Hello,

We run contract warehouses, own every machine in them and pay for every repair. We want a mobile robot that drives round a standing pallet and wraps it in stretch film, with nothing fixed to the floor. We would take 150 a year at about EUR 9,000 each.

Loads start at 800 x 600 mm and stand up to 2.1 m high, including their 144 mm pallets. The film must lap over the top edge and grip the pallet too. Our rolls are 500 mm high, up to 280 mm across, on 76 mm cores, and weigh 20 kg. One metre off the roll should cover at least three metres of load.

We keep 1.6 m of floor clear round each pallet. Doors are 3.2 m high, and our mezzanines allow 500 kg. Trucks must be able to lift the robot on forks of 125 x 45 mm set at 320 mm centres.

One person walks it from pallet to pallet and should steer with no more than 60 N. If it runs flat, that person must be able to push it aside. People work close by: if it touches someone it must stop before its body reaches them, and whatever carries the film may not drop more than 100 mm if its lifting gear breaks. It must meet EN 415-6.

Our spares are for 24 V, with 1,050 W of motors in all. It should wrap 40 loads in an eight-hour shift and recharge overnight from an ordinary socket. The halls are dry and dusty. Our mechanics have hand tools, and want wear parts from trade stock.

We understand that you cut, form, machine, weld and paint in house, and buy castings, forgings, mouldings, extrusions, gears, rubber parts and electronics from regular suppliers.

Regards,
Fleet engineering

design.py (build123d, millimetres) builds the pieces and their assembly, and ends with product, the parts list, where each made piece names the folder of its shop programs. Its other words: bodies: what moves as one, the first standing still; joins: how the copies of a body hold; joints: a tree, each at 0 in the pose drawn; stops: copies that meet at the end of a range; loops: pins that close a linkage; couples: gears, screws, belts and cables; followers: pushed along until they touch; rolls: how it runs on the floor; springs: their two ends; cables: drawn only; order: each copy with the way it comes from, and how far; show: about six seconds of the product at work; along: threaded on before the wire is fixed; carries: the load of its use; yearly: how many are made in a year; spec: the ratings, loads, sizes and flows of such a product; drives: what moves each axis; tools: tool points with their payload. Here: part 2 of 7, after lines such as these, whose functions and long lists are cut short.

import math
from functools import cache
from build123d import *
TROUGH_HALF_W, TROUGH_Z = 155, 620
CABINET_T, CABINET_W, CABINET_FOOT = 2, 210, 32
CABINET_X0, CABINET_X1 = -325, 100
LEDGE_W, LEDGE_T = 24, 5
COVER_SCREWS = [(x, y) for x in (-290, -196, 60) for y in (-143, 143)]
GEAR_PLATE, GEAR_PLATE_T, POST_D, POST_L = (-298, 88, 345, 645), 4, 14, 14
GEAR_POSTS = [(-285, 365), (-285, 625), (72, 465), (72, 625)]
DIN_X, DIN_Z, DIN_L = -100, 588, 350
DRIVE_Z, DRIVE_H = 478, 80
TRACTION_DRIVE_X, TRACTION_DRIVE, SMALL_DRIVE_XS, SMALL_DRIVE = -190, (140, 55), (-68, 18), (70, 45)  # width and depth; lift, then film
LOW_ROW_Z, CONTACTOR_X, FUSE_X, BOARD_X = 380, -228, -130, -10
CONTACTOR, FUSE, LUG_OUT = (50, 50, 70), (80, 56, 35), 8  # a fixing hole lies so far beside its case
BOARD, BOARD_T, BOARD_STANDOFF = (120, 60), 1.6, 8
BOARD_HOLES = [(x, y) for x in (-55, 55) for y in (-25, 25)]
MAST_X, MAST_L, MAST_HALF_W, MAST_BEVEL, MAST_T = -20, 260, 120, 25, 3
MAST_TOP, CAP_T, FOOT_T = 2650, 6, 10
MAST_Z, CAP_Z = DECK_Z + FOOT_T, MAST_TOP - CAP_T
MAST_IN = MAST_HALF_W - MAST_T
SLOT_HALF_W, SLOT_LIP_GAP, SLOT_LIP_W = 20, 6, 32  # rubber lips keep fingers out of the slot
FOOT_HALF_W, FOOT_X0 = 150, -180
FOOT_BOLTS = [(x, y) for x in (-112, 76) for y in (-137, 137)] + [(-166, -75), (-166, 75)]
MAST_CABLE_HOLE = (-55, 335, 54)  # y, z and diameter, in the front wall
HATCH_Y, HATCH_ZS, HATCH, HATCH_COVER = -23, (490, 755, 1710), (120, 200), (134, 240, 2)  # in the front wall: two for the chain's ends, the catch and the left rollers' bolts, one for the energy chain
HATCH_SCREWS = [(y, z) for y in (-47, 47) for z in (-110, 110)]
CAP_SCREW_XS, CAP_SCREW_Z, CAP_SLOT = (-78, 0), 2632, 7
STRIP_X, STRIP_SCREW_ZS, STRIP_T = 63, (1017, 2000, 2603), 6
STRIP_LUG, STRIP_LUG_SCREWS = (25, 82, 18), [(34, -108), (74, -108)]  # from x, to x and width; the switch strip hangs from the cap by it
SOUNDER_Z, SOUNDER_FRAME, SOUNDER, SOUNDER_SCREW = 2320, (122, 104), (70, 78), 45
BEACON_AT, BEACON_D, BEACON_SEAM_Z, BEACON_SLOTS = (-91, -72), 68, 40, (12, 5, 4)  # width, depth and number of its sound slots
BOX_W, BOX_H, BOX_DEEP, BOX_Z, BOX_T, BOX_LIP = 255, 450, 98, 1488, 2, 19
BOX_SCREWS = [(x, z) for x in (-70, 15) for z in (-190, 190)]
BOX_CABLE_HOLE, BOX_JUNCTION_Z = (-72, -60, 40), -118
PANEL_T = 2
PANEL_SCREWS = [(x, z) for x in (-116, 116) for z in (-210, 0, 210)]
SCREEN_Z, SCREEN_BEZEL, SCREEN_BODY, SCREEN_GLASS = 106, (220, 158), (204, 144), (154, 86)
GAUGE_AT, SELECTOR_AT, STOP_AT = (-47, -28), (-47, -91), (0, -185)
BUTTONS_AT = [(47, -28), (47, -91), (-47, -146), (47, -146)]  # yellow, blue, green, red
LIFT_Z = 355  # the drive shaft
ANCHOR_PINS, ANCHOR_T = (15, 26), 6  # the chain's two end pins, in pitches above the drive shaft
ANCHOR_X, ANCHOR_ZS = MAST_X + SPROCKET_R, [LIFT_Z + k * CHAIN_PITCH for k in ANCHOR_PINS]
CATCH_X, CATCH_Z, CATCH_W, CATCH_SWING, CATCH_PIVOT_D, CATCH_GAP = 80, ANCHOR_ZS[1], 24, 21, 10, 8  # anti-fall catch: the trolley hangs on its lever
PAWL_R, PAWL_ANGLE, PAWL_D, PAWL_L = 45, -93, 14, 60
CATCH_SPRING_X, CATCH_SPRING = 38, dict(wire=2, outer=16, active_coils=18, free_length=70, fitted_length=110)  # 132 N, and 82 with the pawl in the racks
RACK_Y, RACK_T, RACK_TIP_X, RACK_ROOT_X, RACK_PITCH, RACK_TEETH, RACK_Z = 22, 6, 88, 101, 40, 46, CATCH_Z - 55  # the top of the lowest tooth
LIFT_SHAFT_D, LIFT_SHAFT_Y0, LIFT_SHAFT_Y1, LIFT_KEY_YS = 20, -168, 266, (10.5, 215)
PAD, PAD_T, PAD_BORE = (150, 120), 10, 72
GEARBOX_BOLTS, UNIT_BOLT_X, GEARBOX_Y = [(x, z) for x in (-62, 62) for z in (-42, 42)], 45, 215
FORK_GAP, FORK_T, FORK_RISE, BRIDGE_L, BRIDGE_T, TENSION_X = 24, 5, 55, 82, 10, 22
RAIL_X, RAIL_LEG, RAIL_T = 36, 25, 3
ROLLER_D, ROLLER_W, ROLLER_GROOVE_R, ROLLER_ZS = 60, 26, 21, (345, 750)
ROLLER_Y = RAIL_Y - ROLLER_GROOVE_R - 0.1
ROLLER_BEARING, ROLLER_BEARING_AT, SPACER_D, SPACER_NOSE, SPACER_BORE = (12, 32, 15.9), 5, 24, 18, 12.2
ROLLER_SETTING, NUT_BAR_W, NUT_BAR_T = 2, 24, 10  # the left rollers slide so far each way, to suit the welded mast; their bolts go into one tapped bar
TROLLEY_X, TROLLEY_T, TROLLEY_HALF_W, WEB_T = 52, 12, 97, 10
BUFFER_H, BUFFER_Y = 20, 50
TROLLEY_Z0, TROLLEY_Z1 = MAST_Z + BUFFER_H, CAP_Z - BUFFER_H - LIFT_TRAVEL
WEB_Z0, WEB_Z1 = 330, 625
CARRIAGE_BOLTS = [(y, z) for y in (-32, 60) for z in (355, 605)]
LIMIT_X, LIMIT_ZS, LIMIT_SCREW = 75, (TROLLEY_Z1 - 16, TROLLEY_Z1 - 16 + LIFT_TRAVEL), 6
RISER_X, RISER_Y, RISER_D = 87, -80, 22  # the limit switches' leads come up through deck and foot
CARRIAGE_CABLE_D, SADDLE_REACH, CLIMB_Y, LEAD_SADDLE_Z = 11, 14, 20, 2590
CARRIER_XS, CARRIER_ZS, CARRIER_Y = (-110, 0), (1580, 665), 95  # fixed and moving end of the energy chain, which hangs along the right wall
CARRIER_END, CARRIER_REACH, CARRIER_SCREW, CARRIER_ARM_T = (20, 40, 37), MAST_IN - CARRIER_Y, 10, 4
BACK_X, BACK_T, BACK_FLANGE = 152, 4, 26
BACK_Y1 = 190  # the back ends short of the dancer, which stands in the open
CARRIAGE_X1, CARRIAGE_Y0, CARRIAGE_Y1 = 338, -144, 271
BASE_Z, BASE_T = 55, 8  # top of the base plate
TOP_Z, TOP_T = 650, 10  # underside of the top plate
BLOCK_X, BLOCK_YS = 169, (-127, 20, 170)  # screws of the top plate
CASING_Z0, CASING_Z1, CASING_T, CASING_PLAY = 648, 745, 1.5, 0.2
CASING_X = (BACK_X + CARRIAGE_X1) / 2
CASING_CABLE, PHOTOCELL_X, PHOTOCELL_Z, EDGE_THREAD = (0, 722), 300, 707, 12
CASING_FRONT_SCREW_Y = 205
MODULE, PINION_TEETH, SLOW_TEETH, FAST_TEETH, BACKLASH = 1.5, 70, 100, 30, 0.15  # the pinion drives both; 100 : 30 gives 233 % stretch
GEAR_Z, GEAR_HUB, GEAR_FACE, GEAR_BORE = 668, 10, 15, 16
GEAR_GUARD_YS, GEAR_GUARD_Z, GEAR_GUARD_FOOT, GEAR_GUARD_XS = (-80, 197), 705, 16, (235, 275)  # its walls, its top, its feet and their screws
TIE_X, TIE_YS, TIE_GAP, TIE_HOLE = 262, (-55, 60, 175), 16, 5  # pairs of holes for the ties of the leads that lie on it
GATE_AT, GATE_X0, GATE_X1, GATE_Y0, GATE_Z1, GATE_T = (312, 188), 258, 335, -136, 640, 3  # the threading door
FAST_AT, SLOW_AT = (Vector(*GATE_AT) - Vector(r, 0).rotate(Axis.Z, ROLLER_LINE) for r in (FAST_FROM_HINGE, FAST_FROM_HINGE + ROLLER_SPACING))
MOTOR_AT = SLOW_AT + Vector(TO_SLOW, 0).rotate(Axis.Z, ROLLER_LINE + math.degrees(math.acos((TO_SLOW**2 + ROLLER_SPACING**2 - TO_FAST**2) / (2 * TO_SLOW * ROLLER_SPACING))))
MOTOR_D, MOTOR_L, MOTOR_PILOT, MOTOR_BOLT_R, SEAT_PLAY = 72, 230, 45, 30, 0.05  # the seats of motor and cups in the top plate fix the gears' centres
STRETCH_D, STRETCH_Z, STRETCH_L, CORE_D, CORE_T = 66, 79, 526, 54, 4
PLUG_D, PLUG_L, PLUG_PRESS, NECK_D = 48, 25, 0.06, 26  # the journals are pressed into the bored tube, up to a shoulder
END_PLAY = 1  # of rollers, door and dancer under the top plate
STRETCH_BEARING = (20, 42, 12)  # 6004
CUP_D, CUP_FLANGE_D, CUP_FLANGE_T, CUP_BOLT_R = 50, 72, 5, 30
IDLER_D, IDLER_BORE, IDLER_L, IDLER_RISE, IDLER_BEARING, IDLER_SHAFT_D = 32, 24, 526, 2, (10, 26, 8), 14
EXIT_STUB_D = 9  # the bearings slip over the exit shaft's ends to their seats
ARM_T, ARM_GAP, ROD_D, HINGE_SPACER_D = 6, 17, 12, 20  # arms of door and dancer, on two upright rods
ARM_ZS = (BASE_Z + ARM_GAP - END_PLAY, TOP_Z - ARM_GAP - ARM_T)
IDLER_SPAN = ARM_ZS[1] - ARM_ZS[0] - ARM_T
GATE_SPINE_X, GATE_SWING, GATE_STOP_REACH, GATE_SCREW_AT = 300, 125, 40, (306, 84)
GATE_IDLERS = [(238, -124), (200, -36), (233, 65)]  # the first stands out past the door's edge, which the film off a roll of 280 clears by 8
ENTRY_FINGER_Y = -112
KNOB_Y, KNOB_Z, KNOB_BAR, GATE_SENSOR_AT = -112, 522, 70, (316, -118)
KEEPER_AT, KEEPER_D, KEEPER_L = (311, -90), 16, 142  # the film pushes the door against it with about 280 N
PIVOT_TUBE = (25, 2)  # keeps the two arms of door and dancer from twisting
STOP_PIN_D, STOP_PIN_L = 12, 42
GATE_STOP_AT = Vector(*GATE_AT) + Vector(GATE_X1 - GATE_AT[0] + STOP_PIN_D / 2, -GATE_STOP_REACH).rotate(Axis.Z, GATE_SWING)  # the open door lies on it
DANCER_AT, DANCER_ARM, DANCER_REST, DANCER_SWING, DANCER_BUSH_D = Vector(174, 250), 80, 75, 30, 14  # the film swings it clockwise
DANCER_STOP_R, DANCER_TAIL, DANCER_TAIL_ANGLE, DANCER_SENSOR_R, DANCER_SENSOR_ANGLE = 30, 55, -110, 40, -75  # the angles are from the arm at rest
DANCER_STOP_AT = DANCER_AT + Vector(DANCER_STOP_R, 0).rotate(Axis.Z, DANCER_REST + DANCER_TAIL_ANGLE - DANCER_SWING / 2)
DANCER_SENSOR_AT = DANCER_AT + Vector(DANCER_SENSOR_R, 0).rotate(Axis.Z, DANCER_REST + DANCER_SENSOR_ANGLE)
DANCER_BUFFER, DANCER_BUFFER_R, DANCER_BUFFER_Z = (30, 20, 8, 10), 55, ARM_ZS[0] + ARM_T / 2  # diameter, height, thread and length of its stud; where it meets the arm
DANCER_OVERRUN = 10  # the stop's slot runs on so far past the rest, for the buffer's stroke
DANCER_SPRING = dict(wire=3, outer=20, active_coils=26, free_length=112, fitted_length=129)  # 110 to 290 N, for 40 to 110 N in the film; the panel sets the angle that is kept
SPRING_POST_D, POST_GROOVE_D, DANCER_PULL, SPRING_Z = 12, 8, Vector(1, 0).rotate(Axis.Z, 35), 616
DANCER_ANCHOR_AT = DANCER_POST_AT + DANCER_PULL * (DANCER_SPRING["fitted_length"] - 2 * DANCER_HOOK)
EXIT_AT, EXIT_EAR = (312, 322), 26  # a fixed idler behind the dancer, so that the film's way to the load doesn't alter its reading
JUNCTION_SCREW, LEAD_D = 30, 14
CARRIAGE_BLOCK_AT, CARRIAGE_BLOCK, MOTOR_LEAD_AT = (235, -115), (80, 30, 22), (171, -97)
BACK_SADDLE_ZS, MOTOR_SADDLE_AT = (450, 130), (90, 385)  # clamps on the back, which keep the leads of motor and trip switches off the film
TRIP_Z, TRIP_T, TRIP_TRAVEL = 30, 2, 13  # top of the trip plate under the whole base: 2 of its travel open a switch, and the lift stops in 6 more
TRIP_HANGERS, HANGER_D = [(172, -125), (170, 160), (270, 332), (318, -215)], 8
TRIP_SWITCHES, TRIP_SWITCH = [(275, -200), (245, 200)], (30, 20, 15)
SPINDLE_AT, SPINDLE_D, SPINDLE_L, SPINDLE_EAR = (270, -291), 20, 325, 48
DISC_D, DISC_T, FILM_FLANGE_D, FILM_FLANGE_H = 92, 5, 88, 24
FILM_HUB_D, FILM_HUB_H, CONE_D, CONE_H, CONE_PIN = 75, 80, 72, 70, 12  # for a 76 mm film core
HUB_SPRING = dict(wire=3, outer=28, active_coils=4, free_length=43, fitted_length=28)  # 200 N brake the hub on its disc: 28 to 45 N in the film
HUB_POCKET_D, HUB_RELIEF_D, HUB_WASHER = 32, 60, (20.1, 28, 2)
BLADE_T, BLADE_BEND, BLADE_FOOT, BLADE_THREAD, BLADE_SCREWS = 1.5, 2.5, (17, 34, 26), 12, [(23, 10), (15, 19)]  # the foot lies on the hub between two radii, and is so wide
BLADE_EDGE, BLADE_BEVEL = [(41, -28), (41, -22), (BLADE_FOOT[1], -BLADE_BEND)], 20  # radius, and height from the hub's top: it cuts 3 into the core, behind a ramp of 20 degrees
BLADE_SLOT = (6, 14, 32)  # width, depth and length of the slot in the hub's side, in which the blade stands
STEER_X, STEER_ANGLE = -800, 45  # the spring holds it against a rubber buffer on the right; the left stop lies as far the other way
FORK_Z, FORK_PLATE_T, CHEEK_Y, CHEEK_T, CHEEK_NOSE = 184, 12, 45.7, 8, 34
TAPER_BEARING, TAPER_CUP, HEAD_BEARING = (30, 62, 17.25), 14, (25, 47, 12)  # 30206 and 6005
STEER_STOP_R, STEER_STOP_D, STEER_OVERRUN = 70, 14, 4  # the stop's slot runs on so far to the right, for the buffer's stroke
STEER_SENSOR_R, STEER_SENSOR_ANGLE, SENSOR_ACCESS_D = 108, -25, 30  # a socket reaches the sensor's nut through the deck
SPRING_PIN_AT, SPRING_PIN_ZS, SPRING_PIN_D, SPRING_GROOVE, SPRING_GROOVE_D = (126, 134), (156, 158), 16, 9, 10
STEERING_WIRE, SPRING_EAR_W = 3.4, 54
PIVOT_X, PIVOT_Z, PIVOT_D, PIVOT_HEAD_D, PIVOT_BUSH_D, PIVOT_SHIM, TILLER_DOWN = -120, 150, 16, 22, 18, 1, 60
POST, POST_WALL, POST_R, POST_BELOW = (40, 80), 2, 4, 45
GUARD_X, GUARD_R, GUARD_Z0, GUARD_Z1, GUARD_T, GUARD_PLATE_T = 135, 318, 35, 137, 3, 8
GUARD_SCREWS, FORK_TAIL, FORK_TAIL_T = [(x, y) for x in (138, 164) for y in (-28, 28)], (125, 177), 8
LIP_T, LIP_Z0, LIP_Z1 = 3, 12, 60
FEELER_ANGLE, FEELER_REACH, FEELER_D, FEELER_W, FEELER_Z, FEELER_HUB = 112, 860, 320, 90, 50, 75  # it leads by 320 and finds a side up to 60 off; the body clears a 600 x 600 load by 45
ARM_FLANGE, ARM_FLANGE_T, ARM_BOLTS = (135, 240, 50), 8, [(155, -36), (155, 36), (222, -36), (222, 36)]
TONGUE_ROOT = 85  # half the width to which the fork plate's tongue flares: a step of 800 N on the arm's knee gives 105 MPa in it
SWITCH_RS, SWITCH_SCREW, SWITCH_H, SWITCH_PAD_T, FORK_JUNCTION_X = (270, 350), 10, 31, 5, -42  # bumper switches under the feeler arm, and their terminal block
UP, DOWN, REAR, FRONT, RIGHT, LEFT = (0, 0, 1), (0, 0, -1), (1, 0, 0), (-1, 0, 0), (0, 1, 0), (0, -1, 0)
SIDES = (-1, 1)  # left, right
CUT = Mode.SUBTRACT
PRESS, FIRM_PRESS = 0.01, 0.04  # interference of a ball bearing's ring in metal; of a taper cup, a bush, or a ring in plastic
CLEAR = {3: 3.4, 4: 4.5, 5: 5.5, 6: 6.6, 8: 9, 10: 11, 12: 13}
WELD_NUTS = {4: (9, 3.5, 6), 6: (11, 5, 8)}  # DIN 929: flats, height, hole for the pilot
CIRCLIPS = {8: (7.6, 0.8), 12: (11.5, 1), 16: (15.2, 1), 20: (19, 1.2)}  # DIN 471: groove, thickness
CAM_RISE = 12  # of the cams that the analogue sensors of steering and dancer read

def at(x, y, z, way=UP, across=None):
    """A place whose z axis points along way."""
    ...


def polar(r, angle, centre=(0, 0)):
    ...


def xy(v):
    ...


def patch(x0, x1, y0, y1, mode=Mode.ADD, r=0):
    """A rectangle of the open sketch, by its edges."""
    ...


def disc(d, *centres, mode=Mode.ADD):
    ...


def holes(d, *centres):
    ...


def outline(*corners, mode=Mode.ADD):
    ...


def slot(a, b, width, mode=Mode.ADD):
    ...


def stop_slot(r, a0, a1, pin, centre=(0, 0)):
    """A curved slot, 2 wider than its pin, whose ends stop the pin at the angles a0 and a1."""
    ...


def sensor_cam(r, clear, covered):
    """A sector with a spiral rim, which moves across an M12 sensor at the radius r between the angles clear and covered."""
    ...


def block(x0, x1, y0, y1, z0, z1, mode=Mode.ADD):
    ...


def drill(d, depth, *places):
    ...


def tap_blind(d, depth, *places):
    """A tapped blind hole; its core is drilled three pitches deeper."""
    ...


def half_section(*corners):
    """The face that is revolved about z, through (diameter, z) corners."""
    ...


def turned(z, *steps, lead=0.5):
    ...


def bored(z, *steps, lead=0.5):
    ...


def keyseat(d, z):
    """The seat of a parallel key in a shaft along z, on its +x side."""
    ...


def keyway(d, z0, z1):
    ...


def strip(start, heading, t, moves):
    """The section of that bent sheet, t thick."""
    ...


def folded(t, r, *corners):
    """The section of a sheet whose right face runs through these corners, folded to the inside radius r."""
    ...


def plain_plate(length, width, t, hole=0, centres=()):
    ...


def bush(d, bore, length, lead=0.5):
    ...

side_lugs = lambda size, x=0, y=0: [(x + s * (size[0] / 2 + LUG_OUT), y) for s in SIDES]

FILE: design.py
def make_cover_ledge():
    middle = (CABINET_X0 + CABINET_X1) / 2
    return plain_plate(CABINET_X1 - CABINET_X0 - 20, LEDGE_W, LEDGE_T, 5, [(x - middle, 0) for x, y in COVER_SCREWS if y > 0])


def make_centre_cover():
    """Runs past the mast on both sides and down beside it at the rear."""
    with BuildPart() as cover:
        with BuildSketch(Plane.XZ):
            add(folded(CABINET_T, 2, (CABINET_X1, MAST_Z + 2), (CABINET_X1, TROUGH_Z), (CABINET_X0, TROUGH_Z)))
        extrude(amount=TROUGH_HALF_W - 0.5, both=True)
        block(MAST_X - MAST_L / 2 - 1.5, CABINET_X1, -MAST_HALF_W - 1.5, MAST_HALF_W + 1.5, MAST_Z, TROUGH_Z, CUT)
        drill(CLEAR[5], CABINET_T, *[at(x, y, TROUGH_Z) for x, y in COVER_SCREWS])
    return cover.part


DIN_SCREWS = [(DIN_X + s * (DIN_L / 2 - 7), DIN_Z) for s in SIDES]
GEAR_SCREWS = ([(x, DRIVE_Z + s * (DRIVE_H / 2 + 6)) for x in (TRACTION_DRIVE_X, *SMALL_DRIVE_XS) for s in SIDES]
               + side_lugs(CONTACTOR, CONTACTOR_X, LOW_ROW_Z) + side_lugs(FUSE, FUSE_X, LOW_ROW_Z))


def make_plate_post():
    return bush(POST_D, 6, POST_L, lead=0)


def make_control_plate():
    with BuildPart() as plate:
        with BuildSketch():
            patch(*GEAR_PLATE, r=6)
            holes(CLEAR[6], *GEAR_POSTS)
            holes(4, *DIN_SCREWS, *GEAR_SCREWS)
            holes(3, *[(BOARD_X + x, LOW_ROW_Z + z) for x, z in BOARD_HOLES])
        extrude(amount=GEAR_PLATE_T)
    return plate.part


def make_relay_board():
    """Switches the brake, the beacon and the sounder for the PLC."""
    return plain_plate(*BOARD, BOARD_T, 3.2, BOARD_HOLES)


# ======== Mast and lift

MAST_X0, MAST_X1 = MAST_X - MAST_L / 2, MAST_X + MAST_L / 2
MAST_HALF = [(MAST_X0, 0), (MAST_X0, MAST_BEVEL - MAST_HALF_W), (MAST_X0 + MAST_BEVEL, -MAST_HALF_W), (MAST_X1 - MAST_BEVEL, -MAST_HALF_W),
             (MAST_X1, MAST_BEVEL - MAST_HALF_W), (MAST_X1, -SLOT_HALF_W)]
CABLE_SADDLES = [at(MAST_X1 - MAST_T, RISER_Y, LEAD_SADDLE_Z, FRONT), at(MAST_X0 + MAST_T, CLIMB_Y, CARRIER_ZS[0], REAR)]
CARRIER_ENDS = [at(CARRIER_XS[0], MAST_IN, CARRIER_ZS[0], LEFT), at(CARRIER_XS[1], CARRIER_Y - CARRIER_REACH, CARRIER_ZS[1], RIGHT)]
CARRIER_HOLES = [end * Pos(0, s * CARRIER_SCREW, 0) for end in CARRIER_ENDS for s in SIDES]


def mast_half():
    """The left half with the holes that both halves have."""
    with BuildPart() as half:
        with BuildSketch(Plane.XY.offset(MAST_Z)):
            add(folded(MAST_T, 3, *MAST_HALF))
        extrude(amount=CAP_Z - MAST_Z)
        with BuildSketch(Plane.XZ.offset(MAST_IN)):
            disc(PAD_BORE, (MAST_X, LIFT_Z))
            for x in CAP_SCREW_XS:
                slot((x - CAP_SLOT, CAP_SCREW_Z), (x + CAP_SLOT, CAP_SCREW_Z), CLEAR[6])
        extrude(amount=MAST_T, mode=CUT)
    return half.part


def hatch_openings():
    """They lie across the seam of the two halves."""
    with BuildSketch(Plane.YZ.offset(MAST_X0)) as openings:
        with Locations(*[(HATCH_Y, z) for z in HATCH_ZS]):
            RectangleRounded(*HATCH, 10)
            disc(5, *HATCH_SCREWS)
    return openings.sketch


def make_mast_left_half():
    with BuildPart() as half:
        add(mast_half())
        with BuildSketch(Plane.XZ.offset(MAST_IN)):
            disc(CLEAR[6], *[(STRIP_X, z) for z in STRIP_SCREW_ZS])
            disc(WELD_NUTS[6][2], *[(MAST_X + x, BOX_Z + z) for x, z in BOX_SCREWS])
            disc(CLEAR[10], *[(MAST_X + s * UNIT_BOLT_X, LIFT_Z) for s in SIDES])
            disc(BOX_CABLE_HOLE[2], (MAST_X + BOX_CABLE_HOLE[0], BOX_Z + BOX_CABLE_HOLE[1]))
            disc(SOUNDER[0] - 4, (MAST_X, SOUNDER_Z))
            disc(3, *[(MAST_X + s * SOUNDER_SCREW, SOUNDER_Z) for s in SIDES], *[(MAST_X + s * JUNCTION_SCREW, BOX_Z + BOX_JUNCTION_Z) for s in SIDES])
        extrude(amount=MAST_T, mode=CUT)
        extrude(hatch_openings(), amount=MAST_T, dir=REAR, mode=CUT)
        drill(MAST_CABLE_HOLE[2], MAST_T, at(MAST_X0, *MAST_CABLE_HOLE[:2], FRONT))
        drill(CLEAR[5], MAST_T, CABLE_SADDLES[0])
    return half.part


def make_mast_right_half():
    with BuildPart() as half:
        add(mirror(mast_half(), Plane.XZ, mode=Mode.PRIVATE))
        extrude(hatch_openings(), amount=MAST_T, dir=REAR, mode=CUT)
        drill(CLEAR[5], MAST_T, CABLE_SADDLES[1], *CARRIER_HOLES[:2])
    return half.part


def make_hatch_cover():
    return plain_plate(*HATCH_COVER, CLEAR[5], HATCH_SCREWS)


def make_catch_rack():
    """Its back is welded to the mast's rear wall."""
    back, tops = MAST_X1 - MAST_T, [RACK_Z + k * RACK_PITCH for k in range(RACK_TEETH)]
    teeth = [corner for z in tops for corner in ((RACK_ROOT_X, z - 18), (RACK_TIP_X, z - 6), (RACK_TIP_X, z), (RACK_ROOT_X, z))]
    with BuildPart() as rack:
        with BuildSketch():
            outline((back, tops[0] - 18), *teeth[:-1], (back, tops[-1]))
        extrude(amount=RACK_T)
    return rack.part


def make_mast_foot():
    with BuildPart() as foot:
        with BuildSketch():
            patch(FOOT_X0, MAST_X1, -FOOT_HALF_W, FOOT_HALF_W, r=10)
            patch(MAST_X0 + 35, MAST_X + 35, -80, 80, CUT, r=20)
            holes(CLEAR[10], *FOOT_BOLTS)
            holes(RISER_D + 8, (RISER_X, RISER_Y))
            holes(6, (TROLLEY_X + TROLLEY_T / 2, BUFFER_Y))
        extrude(amount=FOOT_T)
    return foot.part


def make_slot_lip():
    return plain_plate(SLOT_LIP_W, CAP_Z - MAST_Z, LIP_T)


RAIL_L = CAP_Z - MAST_Z - 30


def make_rail():
    with BuildPart() as rail:
        with BuildSketch():
            outline((0, 0), (RAIL_LEG, 0), (RAIL_LEG, RAIL_T), (RAIL_T, RAIL_T), (RAIL_T, RAIL_LEG), (0, RAIL_LEG))
        extrude(amount=RAIL_L)
    return rail.part


def mast_pad(bore, d, bolts):
    with BuildPart() as pad:
        with BuildSketch():
            RectangleRounded(*PAD, 8)
            holes(bore, (0, 0))
            holes(d, *bolts)
        extrude(amount=PAD_T)
    return pad.part


def make_bearing_pad():
    """Takes a UCFL204 bearing unit."""
    return mast_pad(30, 10, [(s * UNIT_BOLT_X, 0) for s in SIDES])


def make_gearbox_pad():
    return mast_pad(PAD_BORE, 8, GEARBOX_BOLTS)


TENSION_SCREWS = [(MAST_X + s * TENSION_X, 0) for s in SIDES]


def make_mast_cap():
    corners = MAST_HALF[1:5]
    with BuildPart() as cap:
        with BuildSketch():
            outline(*corners, *[(x, -y) for x, y in corners[::-1]])
            holes(CLEAR[8], *TENSION_SCREWS)
            holes(CLEAR[5], *STRIP_LUG_SCREWS)
            holes(6, (TROLLEY_X + TROLLEY_T / 2, BUFFER_Y))
            holes(20, BEACON_AT)
        extrude(amount=CAP_T)
    return cap.part


CAP_LUG_X = sum(CAP_SCREW_XS) / 2


def make_cap_lug():
    return plain_plate(104, 2 * (CAP_Z - CAP_SCREW_Z), CAP_T, 6, [(x - CAP_LUG_X, 0) for x in CAP_SCREW_XS])


def make_idler_bridge():
    """Two screws draw it up toward the cap and tension the chain."""
    return plain_plate(BRIDGE_L - 12, FORK_GAP, BRIDGE_T, 8, [(s * TENSION_X, 0) for s in SIDES])


def make_idler_cheek():
    half = BRIDGE_L / 2
    with BuildPart() as plate:
        with BuildSketch():
            outline((-half, FORK_RISE + 6), (-half, FORK_RISE - 20), polar(18, 200), polar(18, -20), (half, FORK_RISE - 20), (half, FORK_RISE + 6))
            disc(36, (0, 0))
            holes(12.3, (0, 0))
        extrude(amount=FORK_T)
    return plate.part


def make_switch_strip():
    with BuildPart() as bar:
        with BuildSketch():
            patch(STRIP_X - 8, LIMIT_X + 7, LIMIT_ZS[0] - 20, CAP_Z - STRIP_T)
            holes(6, *[(STRIP_X, z) for z in STRIP_SCREW_ZS])
            holes(3, *[(LIMIT_X, z + s * LIMIT_SCREW) for z in LIMIT_ZS for s in SIDES])
        extrude(amount=STRIP_T)
    return bar.part


def make_strip_lug():
    with BuildPart() as lug:
        with BuildSketch():
            patch(*STRIP_LUG[:2], -MAST_IN, STRIP_LUG[2] - MAST_IN)
            holes(5, *STRIP_LUG_SCREWS)
        extrude(amount=STRIP_T)
    return lug.part


def make_lift_shaft():
    with BuildPart() as shaft:
        turned(LIFT_SHAFT_Y0, (LIFT_SHAFT_D, LIFT_SHAFT_Y1), lead=1)
        for y in LIFT_KEY_YS:
            keyseat(LIFT_SHAFT_D, y)
    return shaft.part


def make_sounder_frame():
    with BuildPart() as frame:
        with BuildSketch():
            RectangleRounded(*SOUNDER_FRAME, 8)
            Rectangle(SOUNDER[0] + 0.6, SOUNDER[1] + 0.6, mode=CUT)
            holes(CLEAR[3], *[(s * SOUNDER_SCREW, 0) for s in SIDES])
        extrude(amount=MAST_T)
    return frame.part


def make_control_box():
    """x and y as on the panel, z out from the mast."""
    half = BOX_W / 2
    with BuildPart() as box:
        with BuildSketch(Plane.XZ):
            add(folded(BOX_T, 2, (BOX_LIP - half, BOX_DEEP), (-half, BOX_DEEP), (-half, 0), (half, 0), (half, BOX_DEEP), (half - BOX_LIP, BOX_DEEP)))
        extrude(amount=BOX_H / 2 - BOX_T, both=True)
        drill(CLEAR[6], BOX_T, *[at(x, y, 0, DOWN) for x, y in BOX_SCREWS])
        drill(BOX_CABLE_HOLE[2], BOX_T, at(*BOX_CABLE_HOLE[:2], 0, DOWN))
        drill(WELD_NUTS[4][2], BOX_T, *[at(x, y, BOX_DEEP) for x, y in PANEL_SCREWS])
        drill(CLEAR[3], BOX_T, *[at(s * JUNCTION_SCREW, BOX_JUNCTION_Z, BOX_T) for s in SIDES])
    return box.part


def make_box_end():
    with BuildPart() as end:
        with BuildSketch():
            RectangleRounded(BOX_W, BOX_DEEP, 2 + BOX_T)
        extrude(amount=BOX_T)
    return end.part


def make_panel_face():
    with BuildPart() as face:
        with BuildSketch():
            RectangleRounded(BOX_W - 4, BOX_H - 5, 2)
            with Locations((0, SCREEN_Z)):
                Rectangle(SCREEN_BODY[0] + 0.6, SCREEN_BODY[1] + 0.6, mode=CUT)
            holes(52.3, GAUGE_AT)
            holes(22.3, SELECTOR_AT, STOP_AT, *BUTTONS_AT)  # IEC 60947-5-1
            holes(CLEAR[4], *PANEL_SCREWS)
        extrude(amount=PANEL_T)
    return face.part


def make_trolley_plate():
    """The two ends of the window in its middle stop the catch lever."""
    swing = math.radians(CATCH_SWING)
    drop = CATCH_W / 2 / math.cos(swing) + (CATCH_X - TROLLEY_X) * math.tan(swing)
    with BuildPart() as plate:
        with BuildSketch():
            patch(-TROLLEY_HALF_W, TROLLEY_HALF_W, TROLLEY_Z0, TROLLEY_Z1, r=6)
            patch(-TROLLEY_HALF_W - 10, 0, TROLLEY_Z1 - 28, TROLLEY_Z1)  # flag for the limit switches
            for z in ROLLER_ZS:
                holes(12, (ROLLER_Y, z))
                slot((-ROLLER_Y - ROLLER_SETTING, z), (-ROLLER_Y + ROLLER_SETTING, z), CLEAR[12], CUT)
            for s in SIDES:
                patch(s * 28, s * 62, ROLLER_ZS[0] + 50, ROLLER_ZS[1] - 50, CUT, r=15)
            patch(-TROLLEY_T / 2, TROLLEY_T / 2, CATCH_Z - drop, CATCH_Z + CATCH_W / 2, CUT)
            holes(RISER_D, CASING_CABLE)
        extrude(amount=TROLLEY_T)
    return plate.part


def make_nut_bar():
    span = ROLLER_ZS[1] - ROLLER_ZS[0]
    return plain_plate(NUT_BAR_W, span + NUT_BAR_W + 6, NUT_BAR_T, 12, [(0, s * span / 2) for s in SIDES])


def make_carrier_arm():
    """Takes the moving end of the energy chain."""
    x, z = CARRIER_XS[1], CARRIER_ZS[1]
    with BuildPart() as arm:
        with BuildSketch():
            patch(x - CARRIER_END[0] / 2, TROLLEY_X, z - CARRIER_END[1] / 2, z + CARRIER_END[1] / 2)
            holes(CLEAR[5], *[(x, z + s * CARRIER_SCREW) for s in SIDES])
        extrude(amount=CARRIER_ARM_T)
    return arm.part


WEB_X0, WEB_X1 = TROLLEY_X + TROLLEY_T, BACK_X - WEB_T


def make_trolley_web():
    return plain_plate(WEB_X1 - WEB_X0, WEB_Z1 - WEB_Z0 - 20, WEB_T)


def make_trolley_flange():
    with BuildPart() as flange:
        with BuildSketch():
            patch(CARRIAGE_BOLTS[0][0] - 20, CARRIAGE_BOLTS[-1][0] + 20, WEB_Z0, WEB_Z1, r=8)
            holes(10, *CARRIAGE_BOLTS)
        extrude(amount=WEB_T)
    return flange.part


CATCH_AT, PAWL_AT = (CATCH_X, CATCH_Z), polar(PAWL_R, PAWL_ANGLE, (CATCH_X, CATCH_Z))
CATCH_SPRING_ZS = (CATCH_Z - CATCH_W / 2 - CATCH_SPRING["fitted_length"], CATCH_Z - CATCH_W / 2)
EYE_R, EYE_BORE, HOOK_EYE_D, HOOK_HOLE, SHANK_X = 7, 4.6, 10, 4, 28  # eyes for the chain's end pins and for the spring's hooks


def make_chain_anchor():
    """Takes the chain's lower end and the catch's spring."""
    z, top = ANCHOR_ZS[0], CATCH_SPRING_ZS[0]
    with BuildPart() as anchor:
        with BuildSketch():
            disc(2 * EYE_R, (ANCHOR_X, z))
            outline((ANCHOR_X, z - EYE_R), (TROLLEY_X, z - 20), (TROLLEY_X, top), (SHANK_X, top), (ANCHOR_X, z + EYE_R))
            disc(HOOK_EYE_D, (CATCH_SPRING_X, top))
            holes(EYE_BORE, (ANCHOR_X, z))
            holes(HOOK_HOLE, (CATCH_SPRING_X, top))
        extrude(amount=ANCHOR_T)
    return anchor.part

def make_catch_lever():
    """The chain's upper end holds it up. If the chain slackens or parts, the spring swings the pawl into the racks, and the carriage falls 50 at most."""
    low, high = CATCH_Z - CATCH_W / 2, CATCH_Z + CATCH_W / 2
    with BuildPart() as lever:
        with BuildSketch():
            disc(2 * EYE_R, (ANCHOR_X, CATCH_Z))
            outline((ANCHOR_X, CATCH_Z - EYE_R), (SHANK_X, low), (CATCH_X, low), (CATCH_X, high), (SHANK_X, high), (ANCHOR_X, CATCH_Z + EYE_R))
            slot(CATCH_AT, PAWL_AT, PAWL_D + 2 * ANCHOR_T)
            disc(HOOK_EYE_D, (CATCH_SPRING_X, low))
            holes(EYE_BORE, (ANCHOR_X, CATCH_Z))
            holes(HOOK_HOLE, (CATCH_SPRING_X, low))
            holes(CATCH_PIVOT_D + 0.3, CATCH_AT)
            holes(PAWL_D + 0.2, PAWL_AT)
        extrude(amount=ANCHOR_T)
    return lever.part


def make_catch_pawl():
    return plain_pin(PAWL_D, PAWL_L)


def make_catch_cheek():
    nose = 14
    with BuildPart() as plate:
        with BuildSketch():
            disc(2 * nose, CATCH_AT)
            outline((WEB_X0, CATCH_Z - 28), polar(nose, -45, CATCH_AT), polar(nose, 70, CATCH_AT), (WEB_X0, CATCH_Z + 20))
            holes(CATCH_PIVOT_D + 0.2, CATCH_AT)
        extrude(amount=ANCHOR_T)
    return plate.part


def make_catch_spring():
    return coil_spring(CATCH_SPRING)


def make_trolley_roller():
    seat, width = ROLLER_BEARING[1] - FIRM_PRESS, ROLLER_BEARING[2]
    mid, flank, root = ROLLER_W / 2, ROLLER_D / 2 - ROLLER_GROOVE_R, 2 * ROLLER_GROOVE_R
    with BuildPart() as roller:
        turned(0, (ROLLER_D, ROLLER_W))
        revolve(half_section((ROLLER_D, mid - flank), (root + 3, mid - 1.5), (root - 1, mid - 1.5), (root - 1, mid + 1.5), (root + 3, mid + 1.5), (ROLLER_D, mid + flank)), Axis.Z, mode=CUT)
        bored(0, (seat, ROLLER_BEARING_AT - 1.3), (33.7, ROLLER_BEARING_AT), (seat, ROLLER_BEARING_AT + width), (27, ROLLER_W))  # groove for DIN 472 32 x 1.2
    return roller.part


ROLLER_X = RAIL_X - ROLLER_W / 2
SPACER_X = ROLLER_X + ROLLER_BEARING_AT + ROLLER_BEARING[2]


def make_roller_spacer():
    """Its nose bears on the inner ring only."""
    with BuildPart() as spacer:
        turned(0, (SPACER_NOSE, 2), (SPACER_D, TROLLEY_X - SPACER_X), lead=0.3)
        bored(0, (SPACER_BORE, TROLLEY_X - SPACER_X), lead=0.3)
    return spacer.part


# ======== Film carriage

CUP_BOLTS = [polar(CUP_BOLT_R, a) for a in (90, 210, 330)]
MOTOR_BOLTS = [polar(MOTOR_BOLT_R, a) for a in (45, 135, 225, 315)]
STRETCH_ATS = [xy(SLOW_AT), xy(FAST_AT)]
RODS_AT = [GATE_AT, xy(DANCER_AT)]
CARRIAGE_BLOCK_SCREWS = side_lugs(CARRIAGE_BLOCK, *CARRIAGE_BLOCK_AT)
CUP_SCREWS = [(x + dx, y + dy) for x, y in STRETCH_ATS for dx, dy in CUP_BOLTS]
STOP_PINS_AT = [xy(DANCER_STOP_AT), xy(GATE_STOP_AT)]
GEAR_GUARD_SCREWS = [(x, y + s * (GEAR_GUARD_FOOT / 2 + 1)) for y, s in zip(GEAR_GUARD_YS, SIDES) for x in GEAR_GUARD_XS]
BACK_SADDLES = [*[at(BACK_X + BACK_T, MOTOR_LEAD_AT[1], z, REAR) for z in BACK_SADDLE_ZS], at(BACK_X + BACK_T, *MOTOR_SADDLE_AT, REAR, UP)]
EDGE_HOLES = [at(CASING_X, CARRIAGE_Y0, TOP_T / 2, LEFT), at(CASING_X, CARRIAGE_Y1, TOP_T / 2, RIGHT), at(BACK_X, CASING_FRONT_SCREW_Y, TOP_T / 2, FRONT)]  # in the top plate, for the casing


def make_carriage_back():
    tip = BACK_X + BACK_FLANGE
    with BuildPart() as back:
        with BuildSketch(Plane.XY.offset(BASE_Z)):
            add(folded(BACK_T, 4, (tip, BACK_Y1), (BACK_X, BACK_Y1), (BACK_X, CARRIAGE_Y0), (tip, CARRIAGE_Y0)))
        extrude(amount=TOP_Z - BASE_Z)
        drill(CLEAR[10], BACK_T, *[at(BACK_X, y, z, FRONT) for y, z in CARRIAGE_BOLTS])
        drill(CLEAR[5], BACK_T, *BACK_SADDLES)
    return back.part


def roller_holes(play):
    holes(CUP_D + play, *STRETCH_ATS)
    holes(CLEAR[5], *CUP_SCREWS, EXIT_AT)
    holes(CLEAR[6], *RODS_AT)


def base_plan():
    outline((BACK_X, EXIT_AT[1]), (BACK_X, CARRIAGE_Y0), polar(SPINDLE_EAR, 204, SPINDLE_AT), polar(SPINDLE_EAR, -10, SPINDLE_AT), (CARRIAGE_X1, -210), (CARRIAGE_X1, EXIT_AT[1]))
    disc(2 * SPINDLE_EAR, SPINDLE_AT)
    slot((BACK_X + EXIT_EAR, EXIT_AT[1]), EXIT_AT, 2 * EXIT_EAR)


def make_carriage_base():
    with BuildPart() as base:
        with BuildSketch():
            base_plan()
            roller_holes(0.2)
            holes(CLEAR[10], SPINDLE_AT)
            holes(HANGER_D + 1, *TRIP_HANGERS)  # the trip plate may tilt
            holes(12.3, *TRIP_SWITCHES)
        extrude(amount=BASE_T)
    return base.part


def make_trip_plate():
    """Hangs by its own weight; the screws' heads under the base pass through it."""
    with BuildPart() as plate:
        with BuildSketch():
            base_plan()
            holes(14, *CUP_SCREWS, *RODS_AT, EXIT_AT)
            holes(22, SPINDLE_AT)
            holes(6.2, *TRIP_HANGERS)
        extrude(amount=TRIP_T)
    return plate.part


def make_top_block():
    return plain_plate(2 * (BLOCK_X - BACK_X - BACK_T), 18, TOP_T, 8, [(0, 0)])


def make_buffer_lug():
    """Welded to the base's front edge; the dancer's buffer is screwed into it."""
    d, _, stud, _ = DANCER_BUFFER
    with BuildPart() as lug:
        with BuildSketch():
            patch(-d / 2, d / 2, BASE_Z - BASE_T - DANCER_BUFFER_Z, 0)
            disc(d, (0, 0))
            holes(stud, (0, 0))
        extrude(amount=BASE_T)
    return lug.part


def make_top_plate():
    with BuildPart() as top:
        with BuildSketch():
            patch(BACK_X, CARRIAGE_X1, CARRIAGE_Y0, CARRIAGE_Y1, r=3)
            slot((EXIT_AT[0], BACK_Y1), EXIT_AT, 2 * EXIT_EAR)
            roller_holes(SEAT_PLAY)
            holes(CLEAR[8], *[(BLOCK_X, y) for y in BLOCK_YS])
            holes(MOTOR_PILOT + SEAT_PLAY, xy(MOTOR_AT))
            holes(CLEAR[5], *[(MOTOR_AT.X + x, MOTOR_AT.Y + y) for x, y in MOTOR_BOLTS])
            holes(10.2, KEEPER_AT)
            holes(8.2, *STOP_PINS_AT)
            holes(12, GATE_SENSOR_AT, xy(DANCER_SENSOR_AT))
            holes(8, xy(DANCER_ANCHOR_AT))
            holes(3, *CARRIAGE_BLOCK_SCREWS)
            holes(4, *GEAR_GUARD_SCREWS)
            holes(RISER_D, MOTOR_LEAD_AT)
        extrude(amount=TOP_T)
        tap_blind(4, EDGE_THREAD, *EDGE_HOLES)
    return top.part


CASING_OUT = CASING_T + CASING_PLAY
CASING_SCREWS = [Pos(0, 0, TOP_Z) * hole * Pos(0, 0, CASING_OUT) for hole in EDGE_HOLES]


def make_gear_casing():
    """Its corners stay open, so that the four sides spring to the top plate."""
    x0, x1, y0, y1 = BACK_X - CASING_OUT, CARRIAGE_X1 + CASING_OUT, CARRIAGE_Y0 - CASING_OUT, CARRIAGE_Y1 + CASING_OUT
    bend = 2 * CASING_T + 0.5  # the corners' relief
    with BuildPart() as casing:
        with BuildSketch(Plane.XZ.offset(-y1 + bend)):
            add(folded(CASING_T, CASING_T, (x1, CASING_Z0), (x1, CASING_Z1), (x0, CASING_Z1), (x0, CASING_Z0)))
        extrude(amount=y1 - y0 - 2 * bend)
        with BuildSketch(Plane.YZ.offset(x0 + bend)):
            add(folded(CASING_T, CASING_T, (y1, CASING_Z0), (y1, CASING_Z1), (y0, CASING_Z1), (y0, CASING_Z0)))
        extrude(amount=x1 - x0 - 2 * bend)
        for x in (x0, x1 - CASING_T):  # the long sides reach into the corners
            block(x, x + CASING_T, y0 + CASING_T + 0.2, y1 - CASING_T - 0.2, CASING_Z0, CASING_Z1 - bend - 1)
        for y in (y0, y1 - CASING_T):
            block(x0, x1, y, y + CASING_T, CASING_Z0, CASING_Z1 - bend - 1)
        block(EXIT_AT[0] - EXIT_EAR - 1, x1, y1 - CASING_T, y1, CASING_Z0, TOP_Z + TOP_T + 1, CUT)  # for the top plate's ear
        drill(CLEAR[4], CASING_T, *CASING_SCREWS)
        drill(18.3, CASING_T, at(PHOTOCELL_X, y1, PHOTOCELL_Z, RIGHT))
        drill(20.3, CASING_T, at(x0, *CASING_CABLE, FRONT))
    return casing.part


def make_gear_guard():
    """Shuts the gears off from the leads, which lie on it with their slack; the casing's long sides close its ends."""
    (y0, y1), floor, x0, x1 = GEAR_GUARD_YS, TOP_Z + TOP_T + CASING_T, BACK_X + 1, CARRIAGE_X1 - 1
    with BuildPart() as guard:
        with BuildSketch(Plane.YZ.offset(x0)):
            add(folded(CASING_T, CASING_T, (y1 + GEAR_GUARD_FOOT, floor), (y1, floor), (y1, GEAR_GUARD_Z), (y0, GEAR_GUARD_Z), (y0, floor), (y0 - GEAR_GUARD_FOOT, floor)))
        extrude(amount=x1 - x0)
        for end, x, s in zip((x0, x1), GEAR_GUARD_XS, SIDES):  # the feet are tabs
            block(end, x + s * GEAR_GUARD_FOOT / 2, y0 - GEAR_GUARD_FOOT, y1 + GEAR_GUARD_FOOT, TOP_Z, floor + 2 * CASING_T, CUT)
        drill(CLEAR[4], CASING_T, *[(x, y, floor) for x, y in GEAR_GUARD_SCREWS])
        drill(TIE_HOLE, CASING_T, *[(TIE_X + s * TIE_GAP / 2, y, GEAR_GUARD_Z) for y in TIE_YS for s in SIDES])
    return guard.part


def make_bearing_cup():
    _, seat, width = STRETCH_BEARING
    with BuildPart() as cup:
        turned(-CUP_FLANGE_T, (CUP_FLANGE_D, 0), (CUP_D, TOP_T))
        bored(-CUP_FLANGE_T, (seat - PRESS, width - CUP_FLANGE_T), (seat - 6, TOP_T))
        drill(5, CUP_FLANGE_T, *CUP_BOLTS)
    return cup.part


def make_roller_tube():
    with BuildPart() as tube:
        turned(0, (CORE_D, STRETCH_L), lead=0)
        bored(0, (PLUG_D, PLUG_L), (CORE_D - 2 * CORE_T, STRETCH_L - PLUG_L), (PLUG_D, STRETCH_L), lead=0.3)
    return tube.part


def make_roller_sleeve():
    """Vulcanised on the finished core, which the mould centres by the necks of its journals; then skimmed round."""
    return bush(STRETCH_D, CORE_D, STRETCH_L, lead=0)


GEAR_TOP = GEAR_Z + GEAR_HUB + GEAR_FACE
GEAR_KEY_Z = (GEAR_Z + GEAR_TOP) / 2


def make_bottom_journal():
    shoulder = BASE_Z + CUP_FLANGE_T
    with BuildPart() as journal:
        turned(shoulder - STRETCH_BEARING[2], (STRETCH_BEARING[0] + PRESS, shoulder), (NECK_D, STRETCH_Z), (PLUG_D + PLUG_PRESS, STRETCH_Z + PLUG_L))
    return journal.part


def make_top_journal():
    plug = STRETCH_Z + STRETCH_L
    with BuildPart() as journal:
        turned(plug - PLUG_L, (PLUG_D + PLUG_PRESS, plug), (NECK_D, TOP_Z - CUP_FLANGE_T - END_PLAY), (STRETCH_BEARING[0], GEAR_Z), (GEAR_BORE - 0.02, GEAR_TOP - 0.5))
        keyseat(GEAR_BORE, GEAR_KEY_Z)
        tap_blind(6, 16, at(0, 0, GEAR_TOP - 0.5))
    return journal.part


def spur_gear(teeth, hub):
    """Involute teeth of 20 degrees, the first on +x."""
    pitch, pressure = MODULE * teeth / 2, math.radians(20)
    base, tip, root = pitch * math.cos(pressure), pitch + MODULE, pitch - 1.25 * MODULE
    involute = lambda a: math.tan(a) - a
    half = lambda r: math.degrees((math.pi * MODULE / 2 - BACKLASH) / 2 / pitch + involute(pressure) - involute(math.acos(min(base / r, 1))))
    radii = [root + (tip - root) * k / 4 for k in range(5)]
    edges = []
    for k in range(teeth):
        a, b = 360 * k / teeth, 360 * (k + 1) / teeth
        rising, falling = [polar(r, a - half(r)) for r in radii], [polar(r, a + half(r)) for r in radii[::-1]]
        edges += [Edge.make_spline(rising), Edge.make_three_point_arc(rising[-1], polar(tip, a), falling[0]),
                  Edge.make_spline(falling), Edge.make_line(falling[-1], polar(root, b - half(root)))]
    with BuildPart() as gear:
        with BuildSketch(Plane.XY.offset(GEAR_HUB)):
            add(Face(Wire(edges)))
        extrude(amount=GEAR_FACE)
        revolve(half_section((0, 0), (hub - 1, 0), (hub, 0.5), (hub, GEAR_HUB), (0, GEAR_HUB)), Axis.Z)
        bored(0, (GEAR_BORE, GEAR_HUB + GEAR_FACE))
        keyway(GEAR_BORE, 0, GEAR_HUB + GEAR_FACE)
    return gear.part


def make_slow_gear():
    return spur_gear(SLOW_TEETH, 40)


def make_fast_gear():
    return spur_gear(FAST_TEETH, 32)


def make_pinion():
    return spur_gear(PINION_TEETH, 40)


def make_idler_tube():
    _, seat, width = IDLER_BEARING
    with BuildPart() as tube:
        turned(0, (IDLER_D, IDLER_L))
        bored(0, (seat - PRESS, width), (IDLER_BORE, IDLER_L - width), (seat - PRESS, IDLER_L))
    return tube.part


def make_idler_shaft():
    seat, _, width = IDLER_BEARING
    with BuildPart() as shaft:
        turned(0, (seat + PRESS, IDLER_RISE + width), (IDLER_SHAFT_D, IDLER_RISE + IDLER_L - width), (seat + PRESS, IDLER_SPAN))
        tap_blind(5, 14, at(0, 0, 0, DOWN), at(0, 0, IDLER_SPAN))
    return shaft.part


def make_exit_shaft():
    """Stands between base and top plate."""
    seat, _, width = IDLER_BEARING
    low = ARM_ZS[0] + ARM_T + IDLER_RISE
    with BuildPart() as shaft:
        turned(BASE_Z, (EXIT_STUB_D, low), (seat + PRESS, low + width), (IDLER_SHAFT_D, low + IDLER_L - width), (seat + PRESS, low + IDLER_L), (EXIT_STUB_D, TOP_Z))
        tap_blind(5, 14, at(0, 0, BASE_Z, DOWN), at(0, 0, TOP_Z))
    return shaft.part


def make_hinge_rod():
    with BuildPart() as rod:
        turned(0, (ROD_D, TOP_Z - BASE_Z))
        tap_blind(6, 16, at(0, 0, 0, DOWN), at(0, 0, TOP_Z - BASE_Z))
    return rod.part


def make_hinge_spacer():
    return bush(HINGE_SPACER_D, ROD_D + 0.2, ARM_GAP - END_PLAY)


def make_gate_skin():
    with BuildPart() as skin:
        with BuildSketch(Plane.XY.offset(ARM_ZS[0] - 6)):
            add(folded(GATE_T, 3, (GATE_X0, GATE_Y0), (GATE_X1, GATE_Y0), (GATE_X1, GATE_AT[1] + 15)))
        extrude(amount=GATE_Z1 - ARM_ZS[0] + 6)
        drill(22.3, GATE_T, at(GATE_X1, KNOB_Y, KNOB_Z, REAR))
        drill(5, GATE_T, at(GATE_SCREW_AT[0], GATE_Y0, GATE_SCREW_AT[1], LEFT))
    return skin.part


def make_gate_arm():
    """Its fingers carry the idlers that lay the film round the stretch rollers."""
    knuckle = (GATE_IDLERS[0][0], ENTRY_FINGER_Y)
    with BuildPart() as arm:
        with BuildSketch():
            patch(GATE_SPINE_X, GATE_X1 - GATE_T, GATE_Y0 + GATE_T, GATE_AT[1] + 15, r=4)
            disc(34, GATE_AT)
            patch(GATE_SPINE_X, KEEPER_AT[0] + KEEPER_D / 2, ENTRY_FINGER_Y, GATE_IDLERS[1][1], CUT)  # shuts against the keeper
            for x, y in (knuckle, *GATE_IDLERS[1:]):
                slot((x, y), (KEEPER_AT[0], y), 24)
            slot(knuckle, GATE_IDLERS[0], 24)
            holes(CLEAR[5], *GATE_IDLERS)
            holes(ROD_D + 0.1, GATE_AT)
            holes(12, GATE_SENSOR_AT)
        extrude(amount=ARM_T)
    return arm.part


def make_dancer_arm():
    """Points along x. Its rim falls away under the sensor, from fully covered at rest to clear at the end of the swing."""
    tail, rim = polar(DANCER_TAIL, DANCER_TAIL_ANGLE), DANCER_SENSOR_R + 0.7 * CAM_RISE
    with BuildPart() as arm:
        with BuildSketch():
            Circle(rim)
            outline((0, 0), polar(2 * rim, DANCER_TAIL_ANGLE - 45 - DANCER_OVERRUN), polar(2 * rim, DANCER_SENSOR_ANGLE - 0.2 * DANCER_SWING), mode=Mode.INTERSECT)
            sensor_cam(DANCER_SENSOR_R, DANCER_SENSOR_ANGLE + DANCER_SWING, DANCER_SENSOR_ANGLE)
            disc(34, (0, 0))
            slot((0, 0), (DANCER_ARM, 0), 24)
            slot((0, 0), tail, 22)
            with Locations(Rot(0, 0, -DANCER_REST)):
                patch(BACK_X + DANCER_BUFFER[1] - DANCER_AT.X, 12, 0, DANCER_BUFFER_R + DANCER_BUFFER[0] / 2, r=2)  # meets the buffer squarely
            stop_slot(DANCER_STOP_R, DANCER_TAIL_ANGLE - DANCER_SWING / 2 - DANCER_OVERRUN, DANCER_TAIL_ANGLE + DANCER_SWING / 2, STOP_PIN_D)
            holes(DANCER_BUSH_D, (0, 0))
            holes(CLEAR[5], (DANCER_ARM, 0))
            holes(8, tail)
        extrude(amount=ARM_T)
    return arm.part


def make_pivot_tube():
    return bush(PIVOT_TUBE[0], PIVOT_TUBE[0] - 2 * PIVOT_TUBE[1], IDLER_SPAN, lead=0)


def make_door_keeper():
    """Hangs from the top plate on an M10 stud, so that the film is threaded below it."""
    with BuildPart() as keeper:
        turned(0, (KEEPER_D, KEEPER_L), (7.8, KEEPER_L + 3), (10, KEEPER_L + TOP_T + 11))
    return keeper.part


def make_stop_pin():
    with BuildPart() as pin:
        turned(0, (STOP_PIN_D, STOP_PIN_L), (6.2, STOP_PIN_L + 2.5), (8, STOP_PIN_L + TOP_T + 9))
    return pin.part


def coil_spring(spring, post=0):
    length, outer = spring["fitted_length"], spring["outer"]
    with BuildPart() as sleeve:
        add(bush(outer, outer - 2 * spring["wire"], length, lead=0))
        if post:
            with Locations((0, 0, 0), (0, 0, length)):
                Box(post + 1, outer, 2 * (post + 1), mode=CUT)
    return sleeve.part


def make_dancer_spring():
    return coil_spring(DANCER_SPRING, SPRING_POST_D)


def make_hub_spring():
    return coil_spring(HUB_SPRING)


SPINDLE_TOP = SPINDLE_L + CONE_H + 0.3
HUB_FLOOR = FILM_HUB_H - HUB_SPRING["fitted_length"] - 2 * HUB_WASHER[2]


def make_spindle():
    groove, clip = CIRCLIPS[SPINDLE_D]
    with BuildPart() as spindle:
        turned(0, (SPINDLE_D, FILM_HUB_H - 0.1), (groove, FILM_HUB_H + clip), (SPINDLE_D, SPINDLE_L), (CONE_PIN, SPINDLE_TOP))
        tap_blind(10, 22, at(0, 0, 0, DOWN))
        tap_blind(6, 14, at(0, 0, SPINDLE_TOP))
    return spindle.part


def make_spindle_disc():
    """The hub drags on it, which keeps the roll from running on."""
    return bush(DISC_D, CLEAR[10], DISC_T)


def make_film_hub():
    wide, deep, long = BLADE_SLOT
    with BuildPart() as hub:
        turned(0, (FILM_FLANGE_D, FILM_FLANGE_H))
        revolve(half_section((0, 0), (FILM_HUB_D, 0), (FILM_HUB_D, FILM_HUB_H - 8), (FILM_HUB_D - 12, FILM_HUB_H), (0, FILM_HUB_H)), Axis.Z)
        bored(0, (HUB_RELIEF_D, 2), (SPINDLE_D + 0.2, HUB_FLOOR), (HUB_POCKET_D, FILM_HUB_H))
        tap_blind(4, BLADE_THREAD, *[(x, y, FILM_HUB_H) for x, y in BLADE_SCREWS])
        with BuildSketch(Plane.YZ.offset(FILM_HUB_D / 2 - deep)):
            slot((0, FILM_HUB_H - long + wide / 2), (0, FILM_HUB_H), wide)
        extrude(amount=deep, mode=CUT)
    return hub.part


def core_blade_blank():
    """x points out from the spindle and y up; the blade is folded down from its foot."""
    inner, outer, wide = BLADE_FOOT
    back, hub_top = FILM_HUB_D / 2 - BLADE_SLOT[1] + 0.5, Plane.XZ.rotated((180, 0, 0))
    with BuildPart() as blank:
        with BuildSketch(hub_top):
            Circle(outer)
            Circle(inner, mode=CUT)
            patch(wide / 3, outer, BLADE_BEND + 2 * BLADE_T, wide, Mode.INTERSECT)
            patch(back, outer, BLADE_BEND, BLADE_BEND + 2 * BLADE_T)
            holes(CLEAR[4], *BLADE_SCREWS)
        extrude(amount=BLADE_T)
        with BuildSketch(Plane.YZ.offset(back)):
            add(strip((BLADE_T, -BLADE_BEND), 90, BLADE_T, [(BLADE_BEND, 90)]))
        extrude(amount=outer - back)
        with BuildSketch():
            outline((back, -BLADE_BEND), (back, BLADE_EDGE[0][1]), *BLADE_EDGE)
        extrude(amount=BLADE_T)
    return blank.part


def make_core_blade():
    """The upright edge slits the roll's cardboard core with about 25 N, and the core then turns the hub by the blade's flank."""
    with BuildPart() as blade:
        add(core_blade_blank())
        for a, b in zip(BLADE_EDGE, BLADE_EDGE[1:]):
            split(bisect_by=Plane(a, z_dir=Vector(UP).rotate(Axis((0, 0, 0), Vector(b) - Vector(a)), BLADE_BEVEL)), keep=Keep.BOTTOM)
    return blade.part


def make_film_cone():
    with BuildPart() as cone:
        revolve(half_section((0, 0), (CONE_D - 2, 0), (CONE_D, 1), (CONE_D, 44), (32, CONE_H), (0, CONE_H)), Axis.Z)
        bored(0, (CONE_PIN + 0.2, CONE_H))
    return cone.part


# ======== Steering, tiller, bumper and feeler

FORK_TOP = FORK_Z + FORK_PLATE_T
CHEEK_OUT = CHEEK_Y + CHEEK_T
TAIL_PLATE_Z = GUARD_Z1 - FORK_TAIL_T
along_arm = lambda r, s: xy(Vector(r, s).rotate(Axis.Z, FEELER_ANGLE))


def make_fork_plate():
    """Its front edge is the tiller's upright stop; its tongue takes the feeler arm, its ear the spring, and the sector beside that is the steering sensor's cam."""
    _, end, half = ARM_FLANGE
    with BuildPart() as plate:
        with BuildSketch():
            sensor_cam(STEER_SENSOR_R, STEER_SENSOR_ANGLE, STEER_SENSOR_ANGLE + STEER_ANGLE + STEER_OVERRUN)
            patch(PIVOT_X + POST[0] / 2, STEER_STOP_R + 18, -CHEEK_OUT - 8, CHEEK_OUT + 8, r=6)
            slot((0, 0), SPRING_PIN_AT, SPRING_EAR_W)
            outline(along_arm(0, -TONGUE_ROOT), along_arm(end, -half), along_arm(end, half), along_arm(0, TONGUE_ROOT))
            holes(TAPER_BEARING[0] + 0.3, (0, 0))
            holes(STEER_STOP_D + 0.3, (STEER_STOP_R, 0))
            holes(SPRING_PIN_D + 0.3, SPRING_PIN_AT)
            holes(8, *[along_arm(*p) for p in ARM_BOLTS])
            holes(3, *[(FORK_JUNCTION_X, s * JUNCTION_SCREW) for s in SIDES])
        extrude(amount=FORK_PLATE_T)
    return plate.part
